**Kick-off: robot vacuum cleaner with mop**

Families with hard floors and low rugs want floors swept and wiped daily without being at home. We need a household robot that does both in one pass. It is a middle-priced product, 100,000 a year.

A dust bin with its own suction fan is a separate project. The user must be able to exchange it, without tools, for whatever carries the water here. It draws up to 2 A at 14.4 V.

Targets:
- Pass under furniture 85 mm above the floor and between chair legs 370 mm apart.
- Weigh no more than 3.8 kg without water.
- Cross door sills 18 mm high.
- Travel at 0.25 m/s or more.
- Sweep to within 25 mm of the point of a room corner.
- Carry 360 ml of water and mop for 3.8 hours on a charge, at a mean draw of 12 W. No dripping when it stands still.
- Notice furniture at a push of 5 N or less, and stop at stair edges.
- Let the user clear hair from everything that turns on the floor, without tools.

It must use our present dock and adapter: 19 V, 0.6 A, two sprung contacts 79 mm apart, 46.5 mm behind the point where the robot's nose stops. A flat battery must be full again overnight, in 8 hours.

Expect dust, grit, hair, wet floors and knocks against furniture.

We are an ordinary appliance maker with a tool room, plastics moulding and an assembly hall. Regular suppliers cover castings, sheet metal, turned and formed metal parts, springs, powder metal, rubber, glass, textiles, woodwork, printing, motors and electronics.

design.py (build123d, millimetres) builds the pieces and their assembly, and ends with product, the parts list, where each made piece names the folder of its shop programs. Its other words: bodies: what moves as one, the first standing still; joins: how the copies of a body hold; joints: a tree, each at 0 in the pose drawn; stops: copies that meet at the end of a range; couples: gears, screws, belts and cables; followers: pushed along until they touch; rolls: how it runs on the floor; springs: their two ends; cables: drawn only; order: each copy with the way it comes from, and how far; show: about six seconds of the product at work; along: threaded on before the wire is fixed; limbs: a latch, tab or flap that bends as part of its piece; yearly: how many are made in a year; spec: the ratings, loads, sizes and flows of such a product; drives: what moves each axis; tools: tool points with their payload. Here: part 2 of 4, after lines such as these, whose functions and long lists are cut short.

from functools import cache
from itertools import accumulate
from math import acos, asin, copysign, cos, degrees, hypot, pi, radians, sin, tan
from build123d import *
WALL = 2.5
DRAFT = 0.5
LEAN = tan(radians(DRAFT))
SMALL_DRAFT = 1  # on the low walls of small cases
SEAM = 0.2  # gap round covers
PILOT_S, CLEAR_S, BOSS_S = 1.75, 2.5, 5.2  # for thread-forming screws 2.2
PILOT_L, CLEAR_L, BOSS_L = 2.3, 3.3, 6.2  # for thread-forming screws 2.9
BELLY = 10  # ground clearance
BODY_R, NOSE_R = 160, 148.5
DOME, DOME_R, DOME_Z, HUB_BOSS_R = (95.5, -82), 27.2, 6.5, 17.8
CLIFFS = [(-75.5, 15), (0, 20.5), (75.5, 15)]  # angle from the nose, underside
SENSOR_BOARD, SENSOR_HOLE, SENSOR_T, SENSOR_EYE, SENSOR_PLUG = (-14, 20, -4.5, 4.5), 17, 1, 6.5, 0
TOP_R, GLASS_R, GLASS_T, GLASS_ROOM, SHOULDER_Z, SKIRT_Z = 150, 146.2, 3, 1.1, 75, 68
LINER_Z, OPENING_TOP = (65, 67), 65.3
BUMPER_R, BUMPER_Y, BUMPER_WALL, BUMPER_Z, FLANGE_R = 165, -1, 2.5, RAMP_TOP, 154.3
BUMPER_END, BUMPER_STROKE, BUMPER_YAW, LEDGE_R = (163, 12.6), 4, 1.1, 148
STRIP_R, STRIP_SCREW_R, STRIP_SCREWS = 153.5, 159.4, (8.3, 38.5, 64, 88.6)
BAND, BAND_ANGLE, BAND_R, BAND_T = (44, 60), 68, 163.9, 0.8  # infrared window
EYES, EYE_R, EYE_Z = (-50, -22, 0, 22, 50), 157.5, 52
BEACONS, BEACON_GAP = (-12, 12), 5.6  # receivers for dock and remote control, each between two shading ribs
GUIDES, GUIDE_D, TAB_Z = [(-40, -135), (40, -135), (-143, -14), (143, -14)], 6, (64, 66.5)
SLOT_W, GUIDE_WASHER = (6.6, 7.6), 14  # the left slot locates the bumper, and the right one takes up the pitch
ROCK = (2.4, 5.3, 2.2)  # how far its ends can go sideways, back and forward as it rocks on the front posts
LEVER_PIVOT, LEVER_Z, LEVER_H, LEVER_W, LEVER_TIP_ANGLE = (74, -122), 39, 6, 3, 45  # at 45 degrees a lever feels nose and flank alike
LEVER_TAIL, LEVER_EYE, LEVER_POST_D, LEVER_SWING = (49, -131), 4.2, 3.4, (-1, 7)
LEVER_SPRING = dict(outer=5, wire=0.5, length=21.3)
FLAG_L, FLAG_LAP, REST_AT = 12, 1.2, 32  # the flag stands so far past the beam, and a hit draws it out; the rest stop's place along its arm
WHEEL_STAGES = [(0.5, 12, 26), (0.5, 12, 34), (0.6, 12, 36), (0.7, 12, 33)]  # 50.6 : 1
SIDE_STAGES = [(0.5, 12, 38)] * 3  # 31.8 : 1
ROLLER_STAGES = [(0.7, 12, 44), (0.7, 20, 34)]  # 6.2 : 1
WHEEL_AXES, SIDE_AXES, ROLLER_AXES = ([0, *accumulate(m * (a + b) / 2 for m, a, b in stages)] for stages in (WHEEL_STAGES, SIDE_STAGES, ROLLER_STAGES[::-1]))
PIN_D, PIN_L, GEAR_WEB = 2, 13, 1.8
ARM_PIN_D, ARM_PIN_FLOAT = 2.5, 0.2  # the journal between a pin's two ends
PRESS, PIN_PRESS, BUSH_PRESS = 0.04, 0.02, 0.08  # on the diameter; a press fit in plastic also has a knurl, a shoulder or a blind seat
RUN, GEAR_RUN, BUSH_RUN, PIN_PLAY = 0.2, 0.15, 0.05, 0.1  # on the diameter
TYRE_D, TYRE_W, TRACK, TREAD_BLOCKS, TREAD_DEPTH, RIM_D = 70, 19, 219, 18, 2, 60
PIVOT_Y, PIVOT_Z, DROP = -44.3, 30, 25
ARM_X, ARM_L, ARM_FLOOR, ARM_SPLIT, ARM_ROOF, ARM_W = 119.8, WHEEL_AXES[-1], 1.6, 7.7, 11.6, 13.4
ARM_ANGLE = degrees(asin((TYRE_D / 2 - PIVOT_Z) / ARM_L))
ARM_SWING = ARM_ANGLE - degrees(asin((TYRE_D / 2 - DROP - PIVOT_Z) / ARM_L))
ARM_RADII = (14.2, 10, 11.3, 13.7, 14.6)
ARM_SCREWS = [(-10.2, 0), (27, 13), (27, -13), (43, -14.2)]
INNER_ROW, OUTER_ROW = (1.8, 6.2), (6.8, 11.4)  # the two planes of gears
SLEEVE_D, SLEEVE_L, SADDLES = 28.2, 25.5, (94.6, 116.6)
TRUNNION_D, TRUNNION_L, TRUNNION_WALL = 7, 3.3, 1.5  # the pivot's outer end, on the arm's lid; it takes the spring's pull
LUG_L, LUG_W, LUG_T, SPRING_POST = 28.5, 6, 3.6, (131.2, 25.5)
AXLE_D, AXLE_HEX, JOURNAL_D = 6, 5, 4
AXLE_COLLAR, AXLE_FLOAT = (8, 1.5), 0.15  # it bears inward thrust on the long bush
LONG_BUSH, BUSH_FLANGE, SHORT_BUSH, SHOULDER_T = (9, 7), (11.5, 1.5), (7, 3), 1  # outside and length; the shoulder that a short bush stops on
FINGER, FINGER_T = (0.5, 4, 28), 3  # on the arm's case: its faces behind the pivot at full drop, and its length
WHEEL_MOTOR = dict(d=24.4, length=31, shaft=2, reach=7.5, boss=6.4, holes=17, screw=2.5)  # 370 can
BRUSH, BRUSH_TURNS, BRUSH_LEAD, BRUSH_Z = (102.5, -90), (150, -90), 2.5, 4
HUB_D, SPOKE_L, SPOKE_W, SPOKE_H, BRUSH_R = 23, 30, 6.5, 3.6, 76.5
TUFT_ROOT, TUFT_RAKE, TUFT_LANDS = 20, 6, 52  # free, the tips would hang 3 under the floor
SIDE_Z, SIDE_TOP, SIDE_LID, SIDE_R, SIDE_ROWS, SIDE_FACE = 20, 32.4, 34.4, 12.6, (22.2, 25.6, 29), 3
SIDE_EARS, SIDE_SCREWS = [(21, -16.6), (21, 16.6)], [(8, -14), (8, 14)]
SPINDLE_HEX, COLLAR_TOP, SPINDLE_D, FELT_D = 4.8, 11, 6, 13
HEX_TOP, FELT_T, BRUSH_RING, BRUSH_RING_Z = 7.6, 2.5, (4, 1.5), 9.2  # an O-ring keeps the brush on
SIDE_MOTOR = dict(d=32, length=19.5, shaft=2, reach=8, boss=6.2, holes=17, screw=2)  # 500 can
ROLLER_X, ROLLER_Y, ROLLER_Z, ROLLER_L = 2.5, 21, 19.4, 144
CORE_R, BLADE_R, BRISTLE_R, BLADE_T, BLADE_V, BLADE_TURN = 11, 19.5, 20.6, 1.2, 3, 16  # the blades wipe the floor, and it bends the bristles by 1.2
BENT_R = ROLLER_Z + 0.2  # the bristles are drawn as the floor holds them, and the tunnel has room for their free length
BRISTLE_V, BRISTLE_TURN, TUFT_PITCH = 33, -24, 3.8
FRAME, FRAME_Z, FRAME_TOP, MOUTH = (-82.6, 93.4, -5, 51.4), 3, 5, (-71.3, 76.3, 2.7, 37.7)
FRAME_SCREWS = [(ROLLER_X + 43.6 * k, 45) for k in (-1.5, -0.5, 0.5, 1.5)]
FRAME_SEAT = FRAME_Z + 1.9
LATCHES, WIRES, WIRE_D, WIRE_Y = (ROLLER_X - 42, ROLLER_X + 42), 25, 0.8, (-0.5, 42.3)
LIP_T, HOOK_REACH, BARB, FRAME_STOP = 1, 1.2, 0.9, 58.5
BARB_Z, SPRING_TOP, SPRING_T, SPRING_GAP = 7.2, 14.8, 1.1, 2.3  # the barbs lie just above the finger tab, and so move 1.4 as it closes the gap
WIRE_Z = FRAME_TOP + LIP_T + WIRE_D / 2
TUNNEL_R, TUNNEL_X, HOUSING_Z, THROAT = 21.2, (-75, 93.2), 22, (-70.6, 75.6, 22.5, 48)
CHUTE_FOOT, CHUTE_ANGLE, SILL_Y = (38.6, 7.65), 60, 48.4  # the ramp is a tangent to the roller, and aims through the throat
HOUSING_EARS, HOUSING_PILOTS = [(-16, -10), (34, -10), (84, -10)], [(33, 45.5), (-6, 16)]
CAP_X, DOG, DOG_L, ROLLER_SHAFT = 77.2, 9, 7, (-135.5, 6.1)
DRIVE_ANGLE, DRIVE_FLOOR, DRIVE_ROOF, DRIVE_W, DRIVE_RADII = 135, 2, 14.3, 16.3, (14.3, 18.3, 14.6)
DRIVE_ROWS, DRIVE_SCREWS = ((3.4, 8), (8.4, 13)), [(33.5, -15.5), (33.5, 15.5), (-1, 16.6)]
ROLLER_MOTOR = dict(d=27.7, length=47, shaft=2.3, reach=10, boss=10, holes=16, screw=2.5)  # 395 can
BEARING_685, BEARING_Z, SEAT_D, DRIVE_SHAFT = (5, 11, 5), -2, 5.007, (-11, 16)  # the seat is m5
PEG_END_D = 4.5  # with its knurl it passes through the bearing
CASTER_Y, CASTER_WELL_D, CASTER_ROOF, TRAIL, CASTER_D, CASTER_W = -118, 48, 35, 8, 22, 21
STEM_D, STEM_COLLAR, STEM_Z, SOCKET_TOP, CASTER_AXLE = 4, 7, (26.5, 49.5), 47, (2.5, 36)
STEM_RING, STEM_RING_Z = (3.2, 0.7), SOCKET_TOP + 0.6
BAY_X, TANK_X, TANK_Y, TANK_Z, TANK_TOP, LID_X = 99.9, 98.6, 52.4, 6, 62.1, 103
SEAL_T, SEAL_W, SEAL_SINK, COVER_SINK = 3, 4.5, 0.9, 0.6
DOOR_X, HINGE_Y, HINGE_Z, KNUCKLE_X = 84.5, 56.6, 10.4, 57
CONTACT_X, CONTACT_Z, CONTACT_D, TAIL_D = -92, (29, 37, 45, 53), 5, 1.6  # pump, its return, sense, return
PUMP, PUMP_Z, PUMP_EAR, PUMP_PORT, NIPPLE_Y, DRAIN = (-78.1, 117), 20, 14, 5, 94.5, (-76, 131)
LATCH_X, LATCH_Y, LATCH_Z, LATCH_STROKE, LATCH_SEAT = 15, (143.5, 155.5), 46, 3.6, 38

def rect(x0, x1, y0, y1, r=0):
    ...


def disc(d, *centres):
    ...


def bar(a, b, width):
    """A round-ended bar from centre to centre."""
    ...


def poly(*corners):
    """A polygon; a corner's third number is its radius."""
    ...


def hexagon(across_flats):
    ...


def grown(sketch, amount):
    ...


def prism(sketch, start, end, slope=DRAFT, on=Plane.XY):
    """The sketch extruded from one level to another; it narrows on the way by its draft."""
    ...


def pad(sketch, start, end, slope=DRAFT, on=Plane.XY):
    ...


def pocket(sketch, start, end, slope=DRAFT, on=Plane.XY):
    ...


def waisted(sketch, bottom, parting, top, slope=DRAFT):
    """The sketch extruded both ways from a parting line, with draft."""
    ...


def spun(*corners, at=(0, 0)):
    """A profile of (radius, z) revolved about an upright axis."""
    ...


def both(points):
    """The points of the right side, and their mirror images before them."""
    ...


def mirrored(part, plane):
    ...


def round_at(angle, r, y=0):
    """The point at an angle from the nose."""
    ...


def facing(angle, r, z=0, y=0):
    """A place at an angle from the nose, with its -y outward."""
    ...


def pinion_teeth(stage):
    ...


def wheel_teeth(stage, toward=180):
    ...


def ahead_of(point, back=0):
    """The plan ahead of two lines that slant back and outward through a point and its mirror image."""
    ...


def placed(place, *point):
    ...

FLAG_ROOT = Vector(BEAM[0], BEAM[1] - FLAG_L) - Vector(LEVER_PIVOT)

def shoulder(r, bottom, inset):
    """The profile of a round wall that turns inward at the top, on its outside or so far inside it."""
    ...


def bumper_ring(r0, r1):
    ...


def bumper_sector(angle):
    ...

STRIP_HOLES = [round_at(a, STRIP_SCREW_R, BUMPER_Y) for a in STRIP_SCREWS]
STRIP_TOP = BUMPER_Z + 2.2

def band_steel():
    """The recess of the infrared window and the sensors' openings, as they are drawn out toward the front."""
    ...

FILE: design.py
@cache
def make_bumper():
    under = SHOULDER_Z - BUMPER_WALL
    with BuildPart() as tabs:
        pad(bumper_ring(LEDGE_R, BUMPER_R), *TAB_Z, 0)  # it slides under the top shell, and closes the gap
        add(spun((FLANGE_R - 0.1, TAB_Z[1]), (FLANGE_R + 1.6, TAB_Z[1]), (FLANGE_R + 1.7, under + 1), (FLANGE_R, under + 1), at=(0, BUMPER_Y)))
        r, (aside, back, forward) = GUIDE_D / 2, ROCK
        for (x, y), wide in zip(GUIDES[:2], SLOT_W):
            pad(poly((x - 18, -BUMPER_R), (x + 18, -BUMPER_R), (x + 7.5, y + 7, 5), (x - 7.5, y + 7, 5)), *TAB_Z, 0)
            pocket(rect(x - wide / 2, x + wide / 2, y - BUMPER_STROKE - r - 0.1, y + r + 0.1, r), *TAB_Z, 0)
        for x, y in GUIDES[2:]:
            pad(rect(x - copysign(r + aside + 4, x), copysign(BUMPER_R, x), y - r - back - 4, y + r + forward + 4, 2), *TAB_Z, 0)
            pocket(rect(x - r - aside, x + r + aside, y - r - back, y + r + forward, r), *TAB_Z, 0)
        pocket(bumper_ring(FLANGE_R + 1.6, 200), *TAB_Z, 0)
    with BuildPart() as bumper:
        outer, inner = shoulder(BUMPER_R, BUMPER_Z, 0), shoulder(BUMPER_R, BUMPER_Z, BUMPER_WALL)
        add(spun(*outer, (FLANGE_R, SHOULDER_Z), (FLANGE_R, under), *inner[::-1], at=(0, BUMPER_Y)))
        add(tabs.part)
        add(prism(ahead_of(BUMPER_END), BUMPER_Z - 1, 80), mode=Mode.INTERSECT)
        ribs = []
        for angle in (s * a for s in (-1, 1) for a in STRIP_SCREWS):
            ribs += prism(facing(angle, STRIP_SCREW_R, 0, BUMPER_Y) * (disc(4.2) + rect(-2.1, 2.1, -3.6, 0)), STRIP_TOP, under + 0.3, -DRAFT)
        eye = rect(-13.7, -12.6, -4.8, 0) + rect(-0.55, 0.55, -5.2, 0) + rect(14, 15.1, -4.8, 0)  # each board lies on three ribs; the middle one shades the receiver from the emitter
        beacon = rect(-BEACON_GAP / 2 - 1.1, BEACON_GAP / 2 + 1.1, -5.2, 0) - rect(-BEACON_GAP / 2, BEACON_GAP / 2, -6, 1)
        for angle in EYES + BEACONS:
            plan = facing(angle, EYE_R, 0, BUMPER_Y) * (eye if angle in EYES else beacon)
            ribs += prism(plan, EYE_Z, under + 0.3, -DRAFT) + prism(plan, EYE_Z, EYE_Z + SENSOR_BOARD[2] - 0.5)
        add(ribs)
        add([band_steel(), *prism(disc(PILOT_S, *both(STRIP_HOLES)), STRIP_TOP, STRIP_TOP + 7)], mode=Mode.SUBTRACT)
    return bumper.part


def make_bumper_window():
    with BuildPart() as window:
        pad(bumper_ring(BAND_R, BAND_R + BAND_T) & bumper_sector(BAND_ANGLE), *BAND, 0)
    return window.part


@cache
def make_right_bumper_strip():
    plan = bumper_ring(STRIP_R, BUMPER_R - BUMPER_WALL - SEAM) & ahead_of(BUMPER_END) & rect(SEAM / 2, 200, -200, 50)
    for angle, x0, x1 in ((0, -22, 22), (CLIFFS[2][0], -23, 19.5)):
        plan -= facing(angle, 158.6, 0, BUMPER_Y) * poly((x0 + 5, 0, 2), (x1 - 5, 0, 2), (x1 + 2, 12), (x0 - 2, 12))
    plan -= disc(2 * HUB_BOSS_R + 5, (BRUSH[0], BRUSH[1] - 2.6)) + disc(2 * DOME_R + 3, (DOME[0], DOME[1] - 3))
    with BuildPart() as strip:
        pad(plan, BUMPER_Z, STRIP_TOP, 0)
        pocket(disc(4.5, *STRIP_HOLES), BUMPER_Z, BUMPER_Z + 1, 0)
        pocket(disc(CLEAR_S, *STRIP_HOLES), BUMPER_Z, STRIP_TOP, 0)
    return strip.part


def make_left_bumper_strip():
    return mirrored(make_right_bumper_strip(), Plane.YZ)


def make_bumper_lever():
    """The right lever about its pivot; the left one is the same piece turned over."""
    tip, tail = ((x - LEVER_PIVOT[0], y - LEVER_PIVOT[1]) for x, y in (round_at(LEVER_TIP_ANGLE, BUMPER_R - BUMPER_WALL - 3.2, BUMPER_Y), LEVER_TAIL))
    x, y, half = FLAG_ROOT.X, FLAG_ROOT.Y, LEVER_H / 2
    plan = disc(9.6) + bar((0, 0), tip, LEVER_W) + bar((0, 0), (x, y), LEVER_W) + rect(x - 0.7, x + 0.6, y, y + FLAG_L + FLAG_LAP) + disc(LEVER_EYE, tail)
    with BuildPart() as lever:
        pad(plan, -half, half, 0)
        add(spun((0, -half), (2, -half), (3, 1 - half), (3, half - 1), (2, half), (0, half), at=tip))  # its chamfer leads the bumper on
        pocket(disc(6.1) + disc(2, tip) + disc(1.6, tail), -half, half, 0)
        for s in (-1, 1):  # the eye is thin enough for the spring's hook
            pocket(disc(LEVER_EYE + 0.4, tail), s * half, s * 1, 0)
    return lever.part


# ---------------------------------------------------------------- gears and bushes


def core_out(profile, hub, face, depth):
    """A ring-shaped pocket between the hub and the rim under the teeth, if there is room for one."""
    rim = 2 * min(hypot(v.X, v.Y) for v in profile.vertices()) - 3
    if rim - hub > 2:
        pocket(disc(rim) - disc(hub), face, face + depth, 0)


def spur(profile, z0, z1, *hubs):
    """A toothed wheel as a feature, cored from both faces to a web; the hub may differ from face to face."""
    pad(profile, z0, z1, 0)
    core_out(profile, hubs[0], z0, (z1 - z0 - GEAR_WEB) / 2)
    core_out(profile, hubs[-1], z1, (z0 - z1 + GEAR_WEB) / 2)


def cluster(stage, next_stage, wheel_z, pinion_z, pin=PIN_D):
    """A wheel and the next stage's pinion in one piece, running on a pin."""
    way, hub, pinion = 1 if pinion_z[0] > wheel_z[0] else -1, pin + 2.8, pinion_teeth(next_stage)
    root, end = wheel_z[::way][1], pinion_z[::way][1]
    with BuildPart() as gear:
        spur(wheel_teeth(stage), *wheel_z, *(hub, next_stage[0] * (next_stage[1] + 3))[::way])
        pad(pinion, root, end, 0)
        core_out(pinion, hub, end, (sum(wheel_z) + way * GEAR_WEB) / 2 - end)
        pocket(disc(pin + GEAR_RUN), -50, 50, 0)
    return gear.part


def motor_pinion(stage, width, shaft):
    with BuildPart() as pinion:
        pad(pinion_teeth(stage), 0, width, 0)
        pocket(disc(shaft - PRESS), 0, width, 0)
    return pinion.part


def bush_end(bore, outside):
    """Each chamfer ends in a flat, for the punch."""
    r0, r1 = (bore + BUSH_RUN) / 2, outside / 2
    return [(r0, 0.25), (r0 + 0.15, 0.25), (r0 + 0.4, 0), (r1 - 0.45, 0), (r1 - 0.15, 0.3), (r1, 0.3)]


def make_long_bush():
    """Its flange lies between the arm's boss and the wheel's hub."""
    (outside, length), (flange, thick) = LONG_BUSH, BUSH_FLANGE
    top = [(r, length + thick - z) for r, z in bush_end(AXLE_D, flange)[::-1]]
    return spun(*bush_end(AXLE_D, outside + BUSH_PRESS), ((outside + BUSH_PRESS) / 2, length), (flange / 2, length), *top)


def make_short_bush():
    outside, length = SHORT_BUSH
    end = bush_end(JOURNAL_D, outside + BUSH_PRESS)
    return spun(*end, *((r, length - z) for r, z in end[::-1]))


def make_motor_pinion():
    return motor_pinion(WHEEL_STAGES[0], INNER_ROW[1] - INNER_ROW[0], WHEEL_MOTOR["shaft"])


# ---------------------------------------------------------------- wheel modules


def make_first_wheel_gear():
    return cluster(*WHEEL_STAGES[0:2], INNER_ROW, OUTER_ROW, ARM_PIN_D)


def make_second_wheel_gear():
    return cluster(*WHEEL_STAGES[1:3], OUTER_ROW, INNER_ROW, ARM_PIN_D)


def make_third_wheel_gear():
    return cluster(*WHEEL_STAGES[2:4], INNER_ROW, OUTER_ROW, ARM_PIN_D)


def make_axle_gear():
    with BuildPart() as gear:
        spur(wheel_teeth(WHEEL_STAGES[3]), *OUTER_ROW, 9)
        pocket(hexagon(AXLE_HEX - PRESS), *OUTER_ROW, 0)
    return gear.part


def chain_of(axes, radii, less=0):
    """The outline round a row of gears."""
    plan = rect(axes[0], axes[-1], less - min(radii) + 0.4, min(radii) - 0.4 - less)
    for u, r in zip(axes, radii):
        plan += disc(2 * (r - less), (u, 0))
    return plan


def arm_outline():
    return chain_of(WHEEL_AXES, ARM_RADII) + disc(7.2, *ARM_SCREWS)


def arm_room():
    return chain_of(WHEEL_AXES, ARM_RADII, 1.8) - disc(7, *ARM_SCREWS)


ARM_PINS = [(u, 0) for u in WHEEL_AXES[1:-1]]
LONG_BUSH_Z = ARM_FLOOR - LONG_BUSH[1]
LUG_ANGLE = ARM_SWING / 2 - ARM_ANGLE


def motor_holes(motor, u=0):
    return [(u, s * motor["holes"] / 2) for s in (-1, 1)]


@cache
def make_right_arm_case():
    front, rear, tip = FINGER
    finger = Rot(0, 0, ARM_SWING - ARM_ANGLE) * poly((front - 3, 12.5), (rear + 3, 11.5), (rear, 18), (rear, tip, 0.6), (front, tip, 0.6), (front, 18))
    with BuildPart() as case:
        pad(arm_outline(), 0, ARM_SPLIT, SMALL_DRAFT)
        pad(finger, 0, FINGER_T)
        pad(disc(SLEEVE_D) - disc(WHEEL_MOTOR["d"] + 0.3), 0, -SLEEVE_L)  # round the motor; it is the arm's pivot
        pad(disc(LONG_BUSH[0] + 3.6, (ARM_L, 0)), 0, LONG_BUSH_Z)
        pocket(arm_room(), ARM_SPLIT, ARM_FLOOR, SMALL_DRAFT)
        pocket(disc(WHEEL_MOTOR["boss"] + GEAR_RUN) + disc(2.8, *motor_holes(WHEEL_MOTOR)) + disc(PIN_D - PIN_PRESS, *ARM_PINS), 0, ARM_FLOOR, 0)
        r = LONG_BUSH[0] / 2
        add(spun((0, LONG_BUSH_Z), (r + 0.3, LONG_BUSH_Z), (r, LONG_BUSH_Z + 1.1), (r, ARM_FLOOR - 1.1), (r + 0.3, ARM_FLOOR), (0, ARM_FLOOR), at=(ARM_L, 0)), mode=Mode.SUBTRACT)
        pocket(disc(PILOT_S, *ARM_SCREWS), ARM_SPLIT, 1.1)
    return case.part


def make_left_arm_case():
    return mirrored(make_right_arm_case(), Plane.XZ)


@cache
def make_right_arm_lid():
    half = LUG_W / 2
    lug = Rot(0, 0, LUG_ANGLE) * poly((-7.5, 10), (7.5, 10), (half, 19.5), (half, LUG_L + 3.6, 1), (-half, LUG_L + 3.6, 1), (-half, LUG_L + 1.2), (-half + 2, LUG_L), (-half, LUG_L - 1.2), (-half, 19.5))
    with BuildPart() as lid:
        pad(arm_outline(), ARM_W, ARM_SPLIT, SMALL_DRAFT)
        pad(lug, ARM_W, ARM_W - LUG_T)
        pad(disc(TRUNNION_D) - disc(TRUNNION_D - 2 * TRUNNION_WALL), ARM_W, ARM_W + TRUNNION_L)
        chamfer(lid.faces().sort_by(Axis.Z)[-1].outer_wire().edges(), 0.3)
        pad(disc(SHORT_BUSH[0] + 3.4, (ARM_L, 0)), ARM_W, ARM_ROOF + SHORT_BUSH[1] + SHOULDER_T)
        pocket(arm_room(), ARM_SPLIT, ARM_ROOF, SMALL_DRAFT)
        pocket(disc(PIN_D + PIN_PLAY, *ARM_PINS) + disc(SHORT_BUSH[0], (ARM_L, 0)), ARM_ROOF, ARM_ROOF + SHORT_BUSH[1], 0)
        pocket(disc(JOURNAL_D + 1, (ARM_L, 0)), ARM_ROOF, ARM_ROOF + SHORT_BUSH[1] + SHOULDER_T, 0)
        pocket(disc(CLEAR_S, *ARM_SCREWS), ARM_SPLIT, ARM_W)
        pocket(disc(4.6, *ARM_SCREWS), ARM_W, ARM_W - 2)
    return lid.part


def make_left_arm_lid():
    return mirrored(make_right_arm_lid(), Plane.XZ)


WHEEL_Z = TRACK / 2 - ARM_X  # the tyre's middle, in the arm's own z
AXLE_Z = (WHEEL_Z - 5, LONG_BUSH_Z - BUSH_FLANGE[1] - 0.3, OUTER_ROW[0], OUTER_ROW[1], ARM_ROOF + SHORT_BUSH[1])
AXLE_COLLAR_Z = (ARM_FLOOR + AXLE_FLOAT, ARM_FLOOR + AXLE_FLOAT + AXLE_COLLAR[1])


def arm_pin_profile():
    """Knurled in the case; its journal lies between the case's floor and the lid, so that it can't walk out."""
    end, r, low, high = PIN_D / 2, ARM_PIN_D / 2, (ARM_W - PIN_L) / 2, (ARM_W + PIN_L) / 2
    top = ARM_ROOF - ARM_PIN_FLOAT
    return [(0, low), (end - 0.2, low), (end, low + 0.2), (end, ARM_FLOOR), (r, ARM_FLOOR), (r, top), (end, top), (end, high - 0.2), (end - 0.2, high), (0, high)]


def make_arm_pin():
    return spun(*arm_pin_profile())


def make_axle():
    with BuildPart() as axle:
        pad(hexagon(AXLE_HEX), *AXLE_Z[0:2], 0)
        pad(disc(AXLE_D), *AXLE_Z[1:3], 0)
        pad(disc(AXLE_COLLAR[0]), *AXLE_COLLAR_Z, 0)
        pad(hexagon(AXLE_HEX), *AXLE_Z[2:4], 0)
        pad(disc(JOURNAL_D), *AXLE_Z[3:5], 0)
        chamfer(axle.faces().sort_by(Axis.Z)[-1].edges(), 0.3)
        pocket(disc(3), AXLE_Z[0], AXLE_Z[0] + 6, 0)  # M3
        pocket(disc(2.5), AXLE_Z[0], AXLE_Z[0] + 8, 0)
    return axle.part


def rim_profile():
    """The rim's outside, with a ridge that keys the tyre."""
    r, half = RIM_D / 2, TYRE_W / 2
    return (r - 0.1, -half), (r, -1.2), (r + 0.8, -1), (r + 0.8, 1), (r, 1.2), (r - 0.1, half)


def make_wheel():
    """Its closed face, at -z, looks toward the robot's middle."""
    r, half, seat, boss = RIM_D / 2, TYRE_W / 2, AXLE_Z[0] - WHEEL_Z, AXLE_Z[1] - WHEEL_Z
    with BuildPart() as wheel:
        add(spun((3.4, seat - 1.6), (3.5, -half), (21, -half), (21.5, 0.6 - half), (25.5, 0.6 - half), (26, -half), *rim_profile(), (r - 2, half), (r - 2.2, 2.4 - half), (5.6, 2.4 - half), (5.5, boss), (1.7, boss), (1.7, seat - 1.6)))
        with PolarLocations(0, 6):
            pad(rect(5, r - 1.5, -0.7, 0.7), 2 - half, boss - 1)
        pocket(hexagon(AXLE_HEX + 0.02), seat, boss, -DRAFT)
    return wheel.part


def make_tyre():
    half, base = TYRE_W / 2, TYRE_D / 2 - TREAD_DEPTH
    block = poly((base - 1, -3.9), (TYRE_D / 2 + 1, -3), (TYRE_D / 2 + 1, 3), (base - 1, 3.9)) & disc(TYRE_D)
    with BuildPart() as tyre:
        add(spun(*rim_profile(), (base - 0.1, half), (base, 0), (base - 0.1, -half)))
        for end, turn in ((half, 0), (-half, 180 / TREAD_BLOCKS)):  # two staggered rows
            with PolarLocations(0, TREAD_BLOCKS, turn):
                pad(block, 0, end)
    return tyre.part


def coil(outer, wire, length):
    # A tension spring is drawn, and its lengths are counted, from seat to seat; its hooks reach on round them
    with BuildPart() as spring:
        pad(disc(outer) - disc(outer - 2 * wire), 0, length, 0)
    return spring.part


SPRING_Z = PIVOT_Z + LUG_L * cos(radians(ARM_SWING / 2))
WHEEL_SPRING_Y = (PIVOT_Y - (LUG_L - 3.6) * sin(radians(ARM_SWING / 2)) + LUG_W / 2 - 0.4, SPRING_POST[1] - 2.3)
WHEEL_SPRING = dict(outer=8, wire=0.9, length=round(WHEEL_SPRING_Y[1] - WHEEL_SPRING_Y[0], 1))
LATCH_SPRING = dict(outer=8, wire=0.7, length=22)


def make_wheel_spring():
    return coil(**WHEEL_SPRING)


def make_lever_spring():
    return coil(**LEVER_SPRING)


def make_latch_spring():
    return coil(**LATCH_SPRING)


# ---------------------------------------------------------------- side brushes

SIDE_PINS = [(u, 0) for u in SIDE_AXES[1:3]]
SIDE_FLOOR = SIDE_ROWS[0] - 0.3
FELT_TOP = COLLAR_TOP + 2
TUFT_SINK = (SPOKE_L - TUFT_ROOT) * tan(radians(TUFT_RAKE))


def side_outline(less=0):
    return bar((0, 0), (SIDE_AXES[-1], 0), 2 * (SIDE_R - less))


def ring_groove(ring, middle):
    return middle - 0.65 * ring[1], middle + 0.65 * ring[1]


def make_side_case():
    with BuildPart() as case:
        pad(side_outline() + disc(BOSS_S, *SIDE_SCREWS), SIDE_TOP, SIDE_Z, SMALL_DRAFT)
        pad(bar(*SIDE_EARS, 7.4), SIDE_TOP, SIDE_TOP - 2, 0)
        pad(disc(SPINDLE_D + 4), SIDE_Z, FELT_TOP)
        pocket(side_outline(1.6), SIDE_TOP, SIDE_FLOOR, SMALL_DRAFT)
        pad(disc(4.4, SIDE_PINS[0]) + disc(SPINDLE_D + 2.4), SIDE_FLOOR, SIDE_ROWS[0] - 0.1, 0)
        pad(disc(4.4, SIDE_PINS[1]), SIDE_FLOOR, SIDE_ROWS[1] - 0.1)
        pocket(disc(SPINDLE_D + RUN), SIDE_ROWS[0], FELT_TOP)
        pad(disc(4.4, *SIDE_PINS), SIDE_Z, SIDE_Z - 0.8, 0)
        pocket(disc(PIN_D - PIN_PRESS, *SIDE_PINS), SIDE_Z + 0.5, SIDE_TOP, 0)
        pocket(disc(CLEAR_L, *SIDE_EARS), SIDE_TOP, SIDE_TOP - 2, 0)
        pocket(disc(PILOT_S, *SIDE_SCREWS), SIDE_TOP, SIDE_Z + 1.5)
    return case.part


def make_side_lid():
    motor = (SIDE_AXES[-1], 0)
    with BuildPart() as lid:
        pad(side_outline() + disc(BOSS_S + 0.4, *SIDE_SCREWS), SIDE_TOP, SIDE_LID, 0)
        pad(disc(4.4, SIDE_PINS[0]), SIDE_TOP, SIDE_ROWS[1] + SIDE_FACE + 0.2)
        pocket(disc(PIN_D + PIN_PLAY, SIDE_PINS[0]), SIDE_ROWS[1], SIDE_LID - 0.8, 0)
        pocket(disc(PIN_D + PIN_PLAY, SIDE_PINS[1]) + disc(JOURNAL_D + RUN) + disc(SIDE_MOTOR["boss"] + GEAR_RUN, motor) + disc(2.3, *motor_holes(SIDE_MOTOR, motor[0])) + disc(CLEAR_S, *SIDE_SCREWS), SIDE_TOP, SIDE_LID, 0)
    return lid.part


def make_side_gear():
    """Its pinion stands on z = 0. The motor is toward +x."""
    step = SIDE_ROWS[1] - SIDE_ROWS[0]
    return cluster(*SIDE_STAGES[0:2], (step, step + SIDE_FACE), (0, SIDE_FACE))


def make_side_spindle():
    low = BRUSH_Z - 0.4
    with BuildPart() as spindle:
        spur(wheel_teeth(SIDE_STAGES[2], 0), SIDE_ROWS[0], SIDE_ROWS[0] + SIDE_FACE, SPINDLE_D + 2)
        pad(disc(SPINDLE_D), SIDE_ROWS[0], HEX_TOP)
        pad(hexagon(SPINDLE_HEX), HEX_TOP, low)
        pocket(disc(SPINDLE_D + 1) - disc(BRUSH_RING[0]), *ring_groove(BRUSH_RING, BRUSH_RING_Z), 0)
        pad(disc(JOURNAL_D + 0.6), SIDE_ROWS[0] + SIDE_FACE, SIDE_TOP - 0.2)
        pad(disc(JOURNAL_D), SIDE_TOP - 0.2, SIDE_LID, 0)
        pocket(disc(2.4), SIDE_LID, COLLAR_TOP + 1)
    return spindle.part


@cache
def make_side_tuft():
    """A bundle of nylon bristles along x, raked down in its spoke; it fans out, and the floor bends its outer part level."""
    with BuildPart() as tuft:
        for x, z, wide, high in ((TUFT_ROOT, BRUSH_Z, 2, 0.9), (SPOKE_L, BRUSH_Z - TUFT_SINK, 2, 0.9), (TUFT_LANDS, 1, 2.75, 1), (BRUSH_R, 1.1, 3.6, 1.1)):
            with BuildSketch(Plane.YZ.offset(x)):
                Polygon(*((wide * (k := 1 - 0.16 * (n % 2)) * cos(n * pi / 12), z + high * k * sin(n * pi / 12)) for n in range(24)), align=None)
        loft(ruled=True)
    return tuft.part


def make_side_brush_hub():
    r, low, high = HUB_D / 2, BRUSH_Z - SPOKE_H / 2, BRUSH_Z + SPOKE_H / 2
    spoke = rect(-SPOKE_W / 2, SPOKE_W / 2, low, high, 0.9)
    socket = Solid.extrude(Plane.YZ.offset(TUFT_ROOT) * spoke.face(), (SPOKE_L - TUFT_ROOT, 0, -TUFT_SINK))
    with BuildPart() as hub:
        add(spun((0, low - 0.5), (r - 0.1, low - 0.5, 1.8), (r, BRUSH_Z), (r - 0.1, high), (r - 1.8, high), (r - 1.9, low + 1.4), (4.7, low + 1.4), (4.6, COLLAR_TOP), (0, COLLAR_TOP)))
        with PolarLocations(0, 3):
            pad(spoke, r - 1.6, TUFT_ROOT, 0, Plane.YZ)
            add(socket)
        pad(Rot(0, 0, 60) * poly((r - 2.6, -5.4), (r + 5, -1.6, 1.6), (r + 5, 1.6, 1.6), (r - 2.6, 5.4)) - disc(HUB_D - 3), BRUSH_Z - 1.2, BRUSH_Z + 1.2, 0)  # to pull it off by
        r = BRUSH_RING[0] / 2 + 0.76 * BRUSH_RING[1]
        add(spun((0, HEX_TOP), (r, HEX_TOP), (r, COLLAR_TOP - 0.6), (r + 0.3, COLLAR_TOP), (0, COLLAR_TOP)), mode=Mode.SUBTRACT)
        pocket(Rot(0, 0, 30) * hexagon(SPINDLE_HEX + 0.1), HEX_TOP, low + 1.2)
        with PolarLocations(0, 3):
            add(make_side_tuft(), mode=Mode.SUBTRACT)
    return hub.part


def make_felt_washer():
    with BuildPart() as washer:
        pad(disc(FELT_D) - disc(SPINDLE_D), 0, FELT_T, 0)
    return washer.part


# ---------------------------------------------------------------- roller

ROLLER_AXIS = (ROLLER_Y, ROLLER_Z)
DRIVE_PLACE = Plane((TUNNEL_X[0], *ROLLER_AXIS), x_dir=(0, cos(radians(DRIVE_ANGLE)), sin(radians(DRIVE_ANGLE))), z_dir=(-1, 0, 0)).location
DRIVE_EARS = [placed(DRIVE_PLACE.inverse(), TUNNEL_X[0], y, z)[:2] for y, z in HOUSING_PILOTS]
PLATE_Y = FRAME[3] - 2.2  # the housing's rear plate, which faces the tank
HOOK_Z = BELLY + WALL + 0.1
LEG_Y = ROLLER_Y + TUNNEL_R + 2.1  # the fixed leg of the frame's latches
FREE_Y = LEG_Y + SPRING_T + SPRING_GAP
BARBS = [(x + s * 8, x + s * 11) for x in LATCHES for s in (-1, 1)]


def chute(more=0):
    """The section from the tunnel up to the throat; with more, the same with its roof."""
    return poly((ROLLER_Y + 5, 0), (PLATE_Y + 1, 0), (PLATE_Y + 1, THROAT[3] + 1.4 + more), (ROLLER_Y + 5, ROLLER_Z + TUNNEL_R - 0.7 + more))


def tunnel():
    """The room in which the roller turns, and the chute behind it."""
    y0, y1, x0 = ROLLER_Y - TUNNEL_R, ROLLER_Y + TUNNEL_R, TUNNEL_X[0] + 1.9
    with BuildPart() as way:
        pad(chute(), -100, 100, 0, Plane.YZ)
        add(prism(rect(x0, THROAT[1] + 0.5, ROLLER_Y, SILL_Y), BELLY - 1, 60), mode=Mode.INTERSECT)
    with BuildPart() as room:
        pad(disc(2 * TUNNEL_R + 0.2, ROLLER_AXIS) + rect(y0 - 1, y1 + 1, 0, ROLLER_Z - 2), -100, 100, 0, Plane.YZ)
        add(prism(rect(x0, TUNNEL_X[1] - 2, y0 - 0.1, y1 + 0.1), BELLY - 1, 50), mode=Mode.INTERSECT)
        add(way.part)
    return room.part


def throat_steel():
    """The throat and the latches' windows, as they are drawn out toward the rear."""
    with BuildPart() as steel:
        pad(rect(*THROAT, 3), -FRAME[3] - 1, 1 - SILL_Y, DRAFT, Plane.XZ)
        pad(rect(*THROAT, 3), -FRAME[3] - 1, -FRAME[3] - 20, 0, Plane.XZ)
        add(tunnel(), mode=Mode.SUBTRACT)
        for a, b in BARBS:
            pad(rect(min(a, b) - 0.4, max(a, b) + 0.4, BARB_Z - 0.1, BARB_Z + 3.4), -FRAME[3] - 20, 0.5 - PLATE_Y, 0, Plane.XZ)
    return steel.part


def drive_end_steel():
    """The opening for the drive and the pilots of its screws, as they are drawn out toward -x."""
    return prism(disc(15.2, ROLLER_AXIS), TUNNEL_X[0] - 30, TUNNEL_X[0] + 2.6, 0, Plane.YZ) + prism(disc(PILOT_S, *HOUSING_PILOTS), TUNNEL_X[0] - 30, TUNNEL_X[0] + 6, 0, Plane.YZ)

@cache
def make_roller_housing():
    x0, x1 = TUNNEL_X
    front, (top_y, top_z), (low_y, low_z) = ROLLER_Y - TUNNEL_R - 2, *HOUSING_PILOTS
    with BuildPart() as hood:
        pad(chute(2.3), -100, 100, 0, Plane.YZ)
        add(prism(rect(x0, THROAT[1] + 2.5, ROLLER_Y, PLATE_Y + 2), HOUSING_Z, 60), mode=Mode.INTERSECT)
    with BuildPart() as housing:
        pad(disc(2 * TUNNEL_R + 4.4, ROLLER_AXIS) + rect(front - 1, FRAME[3] + 1, 0, HOUSING_Z), -100, 100, 0, Plane.YZ)
        add(waisted(rect(x0, x1, front, FRAME[3] - 0.5), BELLY, HOUSING_Z, 50), mode=Mode.INTERSECT)
        add(waisted(rect(FRAME[0], x1, PLATE_Y, FRAME[3]), BELLY, HOUSING_Z, LINER_Z[0] - 0.3))  # it ends under the bay's roof, which takes a knock from below
        add(hood.part)
        for x in LATCHES:  # keepers for the frame's barbs, cut away over its finger tabs
            pad(rect(x - 12.8, x + 12.8, PLATE_Y, FRAME[3]), HOUSING_Z, FRAME_Z + 0.8)
            pocket(rect(x - 7.8, x + 7.8, PLATE_Y - 1, FRAME[3] + 1), FRAME_Z, FRAME_TOP + 0.7, 0)
        pad(rect(x0 + 0.1, x0 + 7.5, top_y - 2.6, top_y + 2.6), 34, top_z + 2.8, DRAFT)
        pad(rect(x0 + 0.1, x0 + 7.5, low_y - 2.6, front + 1), HOUSING_Z, low_z - 2.8, DRAFT)
        for x, y in HOUSING_EARS:
            pad(bar((x, y), (x, front - 2), 7.6) + rect(x - 3.8, x + 3.8, y, front + 1), HOUSING_Z - 1, HOUSING_Z + 1, 0)
        for a, b in ((FRAME[0] - 3, FRAME[0] + 2), (x1 - 1, x1 + 3)):  # feet on the chassis's floor
            pad(rect(a, b, PLATE_Y - 2.8, PLATE_Y - 0.5) + rect(max(a, FRAME[0]), min(b, x1), PLATE_Y - 1, PLATE_Y + 1), HOUSING_Z, BELLY + WALL)
        pocket(rect(x0 + 2, x1 - 2, ROLLER_Y + TUNNEL_R + 1.8, PLATE_Y), BELLY, HOUSING_Z - 2.2)  # room for the frame's latches
        add([tunnel(), throat_steel(), *drive_end_steel(), *prism(disc(CLEAR_L, *HOUSING_EARS), 15, 25, 0)], mode=Mode.SUBTRACT)
    return housing.part


def make_throat_seal():
    with BuildPart() as seal:
        pad(grown(rect(*THROAT, 3), SEAL_W) - rect(*THROAT, 3), 0, SEAL_T, 0)
    return seal.part


def drive_outline():
    return chain_of(ROLLER_AXES, DRIVE_RADII) + disc(7, *DRIVE_SCREWS)


def make_drive_case():
    motor = (ROLLER_AXES[-1], 0)
    with BuildPart() as case:
        pad(drive_outline(), 0, DRIVE_ROOF, SMALL_DRAFT)
        for ear in DRIVE_EARS:
            pad(bar(ear, (ROLLER_AXES[1], 0), 6.4), 0, DRIVE_FLOOR, 0)
        pocket(chain_of(ROLLER_AXES, DRIVE_RADII, 1.5) - disc(5.4, *DRIVE_SCREWS), DRIVE_ROOF, DRIVE_FLOOR, SMALL_DRAFT)
        add(waisted(disc(15), -3.2, 0, DRIVE_FLOOR + 1, SMALL_DRAFT))
        pad(disc(5.4, (ROLLER_AXES[1], 0)), DRIVE_FLOOR, DRIVE_ROWS[0][0] - 0.2, 0)
        pocket(disc(BEARING_685[1] - PRESS), BEARING_Z, BEARING_Z + 3, 0)
        pocket(disc(BEARING_685[1] - PRESS), BEARING_Z + 3, DRIVE_FLOOR + 1, -6)  # lead-in
        pocket(disc(9.4) + disc(PIN_D - PIN_PRESS, (ROLLER_AXES[1], 0)) + disc(ROLLER_MOTOR["boss"] + GEAR_RUN, motor) + disc(2.8, *motor_holes(ROLLER_MOTOR, motor[0])) + disc(CLEAR_S, *DRIVE_EARS), -4, 4, 0)
        pocket(disc(PILOT_S, *DRIVE_SCREWS), DRIVE_ROOF, 1.5)
    return case.part


def make_drive_lid():
    with BuildPart() as lid:
        pad(drive_outline(), DRIVE_ROOF, DRIVE_W, 0)
        pad(disc(SHORT_BUSH[0] + 3.4) + disc(5.4, (ROLLER_AXES[1], 0)), DRIVE_ROOF, DRIVE_W - SHORT_BUSH[1], 0)
        pad(disc(SHORT_BUSH[0] + 3.4) + disc(5.4, (ROLLER_AXES[1], 0)), DRIVE_W, DRIVE_W + SHOULDER_T, 0)
        pocket(disc(SHORT_BUSH[0]) + disc(PIN_D + PIN_PLAY, (ROLLER_AXES[1], 0)) + disc(CLEAR_S, *DRIVE_SCREWS), 0, DRIVE_W, 0)
        pocket(disc(JOURNAL_D + 1), DRIVE_W, DRIVE_W + SHOULDER_T, 0)
    return lid.part


def make_roller_pinion():
    return motor_pinion(ROLLER_STAGES[0], DRIVE_ROWS[0][1] - DRIVE_ROWS[0][0], ROLLER_MOTOR["shaft"])


def make_roller_cluster():
    return cluster(*ROLLER_STAGES, *DRIVE_ROWS)


def make_roller_gear():
    with BuildPart() as gear:
        spur(wheel_teeth(ROLLER_STAGES[1], 0), *DRIVE_ROWS[1], 9.4)
        pocket(disc(BEARING_685[0] - PRESS), *DRIVE_ROWS[1], 0)
    return gear.part


def make_drive_shaft():
    """Knurled under the gear and under the drive peg."""
    r, end, (low, high), step = SEAT_D / 2, PEG_END_D / 2, DRIVE_SHAFT, DRIVE_ROWS[1][1]
    return spun((0, low), (end - 0.3, low), (end, low + 0.3), (end, BEARING_Z), (r, BEARING_Z + 0.5), (r, step), (JOURNAL_D / 2, step + 0.2), (JOURNAL_D / 2, high - 0.3), (JOURNAL_D / 2 - 0.3, high), (0, high))


def make_drive_peg():
    """The square that turns the roller."""
    with BuildPart() as peg:
        pad(rect(-DOG / 2, DOG / 2, -DOG / 2, DOG / 2, 1.2), DRIVE_SHAFT[0] + DOG_L, DRIVE_SHAFT[0], 1)
        chamfer(peg.faces().sort_by(Axis.Z)[0].edges(), 0.6)
        pad(disc(7), DRIVE_SHAFT[0] + DOG_L, BEARING_Z, 0)
        pocket(disc(PEG_END_D - PRESS), DRIVE_SHAFT[0], BEARING_Z, 0)
    return peg.part


def vee(width, length=ROLLER_L):
    """The plan of a blade's V."""
    half, w = length / 2, width / 2
    end = BLADE_V * (4 * half / ROLLER_L - 1)
    return poly((-half, end - w), (0, -BLADE_V - w), (half, end - w), (half, end + w), (0, -BLADE_V + w), (-half, end + w))


CORE_BORE, BLADE_ROOT, RIDGE = 8.8, 10, 12.4


def make_roller_core():
    """Its axis is x. The blades are moulded into the grooves of four ridges."""
    half = ROLLER_L / 2
    quarters = [Rot(90 * k, 0, 0) for k in range(4)]
    with BuildPart() as core:
        pad(disc(2 * CORE_R), -half, half, 0, Plane.YZ)
        with Locations(quarters):
            pad(vee(3.8), -7, -RIDGE, 0)
        with Locations(quarters):
            pocket(vee(BLADE_T, ROLLER_L - 3), -RIDGE, -BLADE_ROOT, 0)
        for s in (-1, 1):
            pocket(disc(2 * CORE_BORE), s * half, s * 1, DRAFT, Plane.YZ)
        pocket(disc(JOURNAL_D + RUN), -1, 1, 0, Plane.YZ)
    return core.part


def make_roller_blade():
    """It points to +y, and is notched where the guard wires pass."""
    with BuildPart() as blade:
        pad(vee(BLADE_T, ROLLER_L - 3), -BLADE_ROOT, -BLADE_R, 0, Plane.XZ)
        add(prism(disc(2 * BLADE_R), -80, 80, 0, Plane.YZ), mode=Mode.INTERSECT)
        for x in (-WIRES, WIRES):
            pocket(rect(x - 1.2, x + 1.2, RIDGE + 0.3, 25), -9, 9, 0)
    return blade.part


def make_bristle_row():
    """Tufts on a woven backing that lies on the core in a V, about -z."""
    def turn(x):
        return BRISTLE_V * (2 * abs(x) / (ROLLER_L / 2) - 1)

    middle = [(k + 0.5) * TUFT_PITCH for k in range(6)]
    outer = [WIRES + 3.2 + k * TUFT_PITCH for k in range(12)]
    stations = [-ROLLER_L / 2 + 0.2 + k * (ROLLER_L - 0.4) / 8 for k in range(9)]
    edges = [[(x, CORE_R * sin(radians(turn(x) + a))) for x in stations] for a in (-9.5, 9.5)]
    with BuildPart() as row:
        pad(disc(2 * CORE_R + 1.6) - disc(2 * CORE_R), -80, 80, 0, Plane.YZ)
        add(prism(poly(*edges[0], *edges[1][::-1]), 0, -20, 0), mode=Mode.INTERSECT)
        with Locations([Location((x, 0, 0), (turn(x) + 180, 0, 0)) * Pos(0, 0, CORE_R + 0.3) for s in (-1, 1) for x in (s * a for a in middle + outer)]):
            Cone(1.25, TUFT_PITCH / 2 - 0.05, BENT_R - CORE_R - 0.3, align=(Align.CENTER, Align.CENTER, Align.MIN))
    return row.part


def make_drive_end():
    side = DOG / 2 + 0.1
    with BuildPart() as end:
        add(spun((0, 2), (13, 2), (13, 0), (CORE_BORE - 0.02, 0), (CORE_BORE - 0.02 - 8 * LEAN, -8), (0, -8)))
        pocket(rect(-side, side, -side, side, 1.2), 2, -6.2, 1)
    return end.part


def make_idle_end():
    with BuildPart() as end:
        add(spun((0, 2.5), (3.5, 2.5), (3.5, 2), (13, 2), (13, 0), (CORE_BORE - 0.02, 0), (CORE_BORE - 0.02 - 8 * LEAN, -8), (CORE_BORE - 1.65, -8), (CORE_BORE - 1.8, 0), (3.9, 0), (3.8, -3), (0, -3)))
        pocket(disc(JOURNAL_D + 0.1), 2.5, -3, 0)
    return end.part


def make_roller_shaft():
    """It stiffens the core, and is the journal at the idle end."""
    r, (low, high) = JOURNAL_D / 2, ROLLER_SHAFT
    return spun((0, low), (r - 0.3, low), (r, low + 0.3), (r, high - 0.3), (r - 0.3, high), (0, high))


def make_end_cap():
    """It fills the tunnel's section and carries the idle bush; its y is up, its z outward."""
    r = TUNNEL_R - 0.2
    plan = disc(2 * r) - rect(-r, r, -r, -8) + rect(-12, 12, FRAME_TOP - ROLLER_Z, 0, 1.5)
    with BuildPart() as end:
        pad(plan, 0, 5)
        pocket(grown(plan, -1.6) - disc(SHORT_BUSH[0] + 3.6), 5, 1.8)
        pocket(disc(SHORT_BUSH[0]), 0, SHORT_BUSH[1], 0)
        pocket(disc(JOURNAL_D + 1), 0, 3.9, 0)
    return end.part


def make_roller_frame():
    x0, x1, y0, y1 = FRAME
    back, wires = FREE_Y + SPRING_T, [ROLLER_X + s * WIRES for s in (-1, 1)]
    spring = poly(
        (LEG_Y, FRAME_TOP - 0.5), (LEG_Y + SPRING_T, FRAME_TOP - 0.5), (LEG_Y + SPRING_T + 0.1, SPRING_TOP - SPRING_T, 0.7), (FREE_Y - 0.1, SPRING_TOP - SPRING_T, 0.7),
        (FREE_Y, FRAME_Z + 0.4), (back, FRAME_Z + 0.4), (back - 0.1, SPRING_TOP, 1.6), (LEG_Y + 0.1, SPRING_TOP, 1.6),
    )
    with BuildPart() as frame:
        pad(rect(*FRAME, 1.5), FRAME_Z, BELLY)
        pocket(poly((y0 - 1, FRAME_Z - 1), (y0 + 6.5, FRAME_Z - 1), (y0 + 6.5, FRAME_Z), (y0 - 1, FRAME_Z + 1.2)), -100, 100, 0, Plane.YZ)
        for edge, end in ((MOUTH[0] - 0.6, x0 - 1), (MOUTH[1] + 0.8, x1 + 1)):
            pocket(poly((edge, FRAME_Z - 1), (end, FRAME_Z - 1), (end, FRAME_Z + 0.9), (edge, FRAME_Z)), -100, 100, 0, Plane.XZ)
        pocket(rect(x0 + 1.7, x1 - 1.7, y0 + 1.7, y1 - 1.7), BELLY, FRAME_TOP)
        pad(disc(4, *[(x, WIRE_Y[0]) for x in wires]) + disc(6.8, *FRAME_SCREWS), FRAME_TOP, FRAME_TOP + LIP_T, 0)
        pad(rect(CAP_X + 5.1, CAP_X + 6.6, ROLLER_Y - 9, ROLLER_Y + 9), FRAME_TOP, BELLY + 3)  # keeps the end cap in
        pocket(rect(*MOUTH, 0.8), 0, BELLY, 0)
        pocket(rect(MOUTH[0] + 0.8, MOUTH[1] - 0.8, BEAD[0] - 0.1, BEAD[1] + 0.1), FRAME_TOP, BEAD[2], 0)
        pocket(disc(2 * DRIVE_RADII[0] + 0.4, ROLLER_AXIS), x0 - 1, x0 + 3, 0, Plane.YZ)
        for x in LATCHES:
            pocket(rect(x - 13, x + 13, LEG_Y + SPRING_T - 0.05, y1 + 1), BELLY, 0)
            # A U spring with a finger tab at its free end, and a barb at each side of the tab
            pad(spring, x - 11, x + 11, 0, Plane.YZ)
            pad(poly((x - 7.5, back - 0.5), (x + 7.5, back - 0.5), (x + 6, y1 + 0.7, 2), (x - 6, y1 + 0.7, 2)), FRAME_Z + 0.4, FRAME_TOP + 0.4, 0)
            # A hook at the front, over the chassis's floor
            pad(poly((y0 + 0.1, BELLY - 0.5), (y0 + 1.3, BELLY - 0.5), (y0 + 1.2, HOOK_Z + 0.6), (y0 + 0.4, HOOK_Z + 1.6), (y0 - HOOK_REACH, HOOK_Z + 0.8), (y0 - HOOK_REACH, HOOK_Z), (y0 + 0.1, HOOK_Z)), x - 4, x + 4, 0, Plane.YZ)
        for a, b in BARBS:
            pad(poly((back - 0.5, BARB_Z), (PLATE_Y + BARB, BARB_Z), (PLATE_Y + BARB, BARB_Z + 0.7), (back - 0.5, BARB_Z + 3.7)), a, b, 0, Plane.YZ)
        for x, s in ((x, s) for x in LATCHES for s in (-1, 1)):  # draft on the springs' sides
            pocket(poly((x + s * 11, FRAME_TOP), (x + s * 11.5, FRAME_TOP), (x + s * 11.5, SPRING_TOP + 1), (x + s * 10.8, SPRING_TOP + 1), (x + s * 10.8, SPRING_TOP - 0.6)), -LEG_Y, -y1, 0, Plane.XZ)
        for x in (ROLLER_X + s * FRAME_STOP for s in (-1, 1)):  # they bear on the housing's plate, so that a threshold can't push the hooks off
            pad(poly((PLATE_Y - 3.6, FRAME_TOP), (y1 - 1, FRAME_TOP), (y1 - 1, BELLY), (PLATE_Y - 0.05, BELLY), (PLATE_Y - 0.1, BELLY + 2), (PLATE_Y - 1, BELLY + 3.2), (PLATE_Y - 3.4, BELLY + 3.2)), x - 0.8, x + 0.8, 0, Plane.YZ)
        pocket(disc(4.6, *FRAME_SCREWS), 0, FRAME_SEAT, 0)
        pocket(disc(CLEAR_S, *FRAME_SCREWS), 0, BELLY, 0)
        # A guard wire's front leg goes through a slot, and is folded into a dimple and groove below; its rear leg stands in a blind hole
        half = WIRE_D / 2 + 0.1
        for x in wires:
            pocket(rect(x - half, x + half, WIRE_Y[0] - half, WIRE_Y[0] + WIRE_BEND), 0, BELLY, 0)
            pocket(disc(3.5, (x, WIRE_Y[0] + 0.5)) + rect(x - half, x + half, WIRE_Y[0], MOUTH[2] + 1), 0, FRAME_Z + WIRE_D, 0)
            pocket(disc(2 * half, (x, WIRE_Y[1])), FRAME_TOP, WIRE_FOOT - 0.1, 0)
    return frame.part


BEAD = (39.6, 40.8, FRAME_TOP - 0.8)  # it lies in a groove of the frame
LIP = [(BEAD[0], FRAME_TOP), (BEAD[0], BEAD[2]), BEAD[1:], (BEAD[1], FRAME_TOP + LIP_T), (37.1, FRAME_TOP + LIP_T), (34.2, 0.5), (35, 0), (37.6, FRAME_TOP)]


def make_scraper_lip():
    with BuildPart() as lip:
        pad(poly(*LIP), MOUTH[0] + 1, MOUTH[1] - 1, 0, Plane.YZ)
    return lip.part


def ramp_at(y, below=0):
    return y, CHUTE_FOOT[1] + (y - CHUTE_FOOT[0]) * tan(radians(CHUTE_ANGLE)) - below


RAMP_END, RAMP_BACK = ramp_at(SILL_Y - 2), SILL_Y - 1  # so it clears the housing as the frame swings out


def make_clamp_strip():
    """It holds lip and wires down on the frame, and is the ramp up which the roller throws the dirt, over the latches."""
    low, heel, top = FRAME_TOP + LIP_T, LEG_Y - 0.6, RAMP_END[1]
    with BuildPart() as strip:
        pad(poly((CHUTE_FOOT[0], low), (heel - 0.1, low), ramp_at(heel, 3), ramp_at(RAMP_BACK, 3), (RAMP_BACK, top), RAMP_END, CHUTE_FOOT), -100, 100, 0, Plane.YZ)
        pad(disc(BOSS_S, *FRAME_SCREWS), top, low)
        pocket(poly(CHUTE_FOOT, RAMP_END, (CHUTE_FOOT[0], top)), -100, 100, 0, Plane.YZ)
        add(prism(rect(MOUTH[0] + 1, MOUTH[1] - 1, 30, RAMP_BACK - 0.05), top, 0), mode=Mode.INTERSECT)
        pocket(disc(PILOT_S, *FRAME_SCREWS), low, low + 9)
        for s in (-1, 1):
            pocket(rect(ROLLER_X + s * WIRES - 0.5, ROLLER_X + s * WIRES + 0.5, 30, WIRE_Y[1] + 0.45), low, low + WIRE_D, 0)
    return strip.part


WIRE_BEND, WIRE_FOOT, WIRE_TAIL = 1, FRAME_TOP - 1, 2.8
WIRE_SAG, WIRE_SPAN = 2.2, 15.5  # it dips under the roller, from so far at each side


def wire_path(folded=True):
    """Its corners (y, z), from the rear foot on."""
    front, rear, under = *WIRE_Y, FRAME_Z + WIRE_D / 2
    tail = [(front, under), (front + WIRE_TAIL, under)] if folded else [(front, under - WIRE_TAIL + (2 - pi / 2) * WIRE_BEND)]
    return [(rear, WIRE_FOOT), (rear, WIRE_Z), (ROLLER_Y + WIRE_SPAN, WIRE_Z), (ROLLER_Y, WIRE_Z - WIRE_SAG), (ROLLER_Y - WIRE_SPAN, WIRE_Z), (front, WIRE_Z), *tail]


def make_guard_wire(folded=True):
    corners = [(0, *at) for at in wire_path(folded)]
    with BuildPart() as wire:
        with BuildLine():
            FilletPolyline(*corners, radius=WIRE_BEND)
        with BuildSketch(Plane(corners[0], z_dir=(0, 0, 1))):
            Circle(WIRE_D / 2)
        sweep()
    return wire.part


# ---------------------------------------------------------------- caster

FORK_R, FORK_TOP, FORK_WAIST, FORK_LOW = 22.8, CASTER_ROOF - 0.8, 20, 7  # the cone begins as high as the step that it climbs


def fork_body(inset=0):
    """A drum that runs out in a cone round the roller."""
    with BuildPart() as body:
        with BuildSketch(Plane.XY.offset(FORK_LOW + inset)):
            with Locations((0, TRAIL - 1.5)):
                Ellipse(17.5 - inset, 13.8 - inset)
        with BuildSketch(Plane.XY.offset(FORK_WAIST + inset / 2)):
            Circle(FORK_R - 0.2 - inset)
        loft()
        pad(disc(2 * (FORK_R - 0.2 - inset)), FORK_WAIST + inset / 2, FORK_TOP + inset, -SMALL_DRAFT)
    return body.part


def make_caster_fork():
    half = CASTER_W / 2 + 0.4
    well = rect(-half, half, -20, 30) & disc(40, (0, TRAIL + 8.2)) & disc(40, (0, TRAIL - 8.2))
    with BuildPart() as room:
        add(fork_body(1.8))
        add(prism(grown(well, 1.7), 0, CASTER_D + 2.6) + prism(rect(-30, 30, TRAIL - 2.8, TRAIL + 2.8), 0, CASTER_D / 2 + 2.8) + prism(disc(8.4), FORK_TOP, CASTER_D, -DRAFT), mode=Mode.SUBTRACT)
        with PolarLocations(0, 3, 30):
            pocket(rect(0, 30, -0.7, 0.7), FORK_TOP - 3, 0, -DRAFT)
    with BuildPart() as fork:
        add(fork_body())
        add(room.part, mode=Mode.SUBTRACT)
        pocket(well, FORK_LOW - 1, CASTER_D + 0.8)
        pocket(rect(-half - 3, half + 3, TRAIL - 1.6, TRAIL + 1.6), FORK_LOW - 1, CASTER_D / 2 + 1.3, 0)
        pocket(disc(STEM_D - PRESS), FORK_TOP, STEM_Z[0] - 0.5, 0)
        pocket(disc(CASTER_AXLE[0] - PRESS, (TRAIL, CASTER_D / 2)), -30, 30, 0, Plane.YZ)
    return fork.part


def make_caster_roller():
    r, half = CASTER_D / 2, CASTER_W / 2
    with BuildPart() as roller:
        with BuildSketch(Plane.XZ):
            with BuildLine():
                crown = ThreePointArc((r - 2.8, -half), (r, 0), (r - 2.8, half))
                Polyline(crown @ 1, (0, half), (0, -half), crown @ 0)
            make_face()
        revolve(axis=Axis.Z)
        for s in (-1, 1):
            pocket(disc(CASTER_D - 8.4) - disc(6), s * half, s * 1)
        add(waisted(disc(CASTER_AXLE[0] + RUN), -half, 0, half, -0.6), mode=Mode.SUBTRACT)
    return roller.part


def make_caster_stem():
    """Knurled where it is pressed into the fork; its collar bears the robot, and an O-ring in the groove snaps out above the socket."""
    r, neck, (low, high), (under, over) = STEM_D / 2, STEM_RING[0] / 2, STEM_Z, ring_groove(STEM_RING, STEM_RING_Z)
    return spun((0, low), (r - 0.3, low), (r, low + 0.3), (r, FORK_TOP), (STEM_COLLAR / 2, FORK_TOP), (STEM_COLLAR / 2, CASTER_ROOF), (r, CASTER_ROOF), (r, under), (neck, under), (neck, over), (r, over), (r, high - 0.3), (r - 0.3, high), (0, high))


# ---------------------------------------------------------------- tank

TANK_WALL = 3
TANK_FLOOR, TANK_R = TANK_Z + TANK_WALL, BODY_R + 0.2
LID_TOP = TANK_TOP + 2.2
CURL_R = HINGE_Y - TANK_Y
KNUCKLE_R = CURL_R + 0.5
NIPPLES = [(PUMP[0] + s * PUMP_PORT, NIPPLE_Y) for s in (1, -1)]  # to the pump, from the pump
PUMP_SCREWS = [(PUMP[0] + s * PUMP_EAR, PUMP[1]) for s in (-1, 1)]
CONTACT_SEAT = TANK_Y + 0.8
CONTACT = [(0, 0.8), (CONTACT_D / 2 - 0.2, 0.8), (CONTACT_D / 2, 0.5), (CONTACT_D / 2, 0), (1.5, 0), (1.5, -2.4), (TAIL_D / 2, -3.2), (TAIL_D / 2, -8.2), (TAIL_D / 2 - 0.3, -8.5), (0, -8.5)]
RECEPTACLE = (3.4, 13.4)  # its ends behind a contact's seat
PAWL = (-8, 8, LATCH_Y[1] - 4.2, LATCH_Y[1] + 1.05)
LATCH_POST = (0, sum(LATCH_Y) / 2)


def tank_plan(less=0):
    return disc(2 * (TANK_R - less)) & rect(less - TANK_X, TANK_X - less, TANK_Y + less, 200, 1.5 if less < 1 else 0.5)


def contact_steel():
    """Seats and holes of the contacts, as they are drawn out toward the front; the wall between two seats parts a film of water."""
    places = [(CONTACT_X, z) for z in CONTACT_Z]
    return prism(disc(CONTACT_D + 0.4, *places), -CONTACT_SEAT, -30, 0, Plane.XZ) + prism(disc(3 - PIN_PRESS, *places), -TANK_Y - TANK_WALL - 1, -30, 0, Plane.XZ)
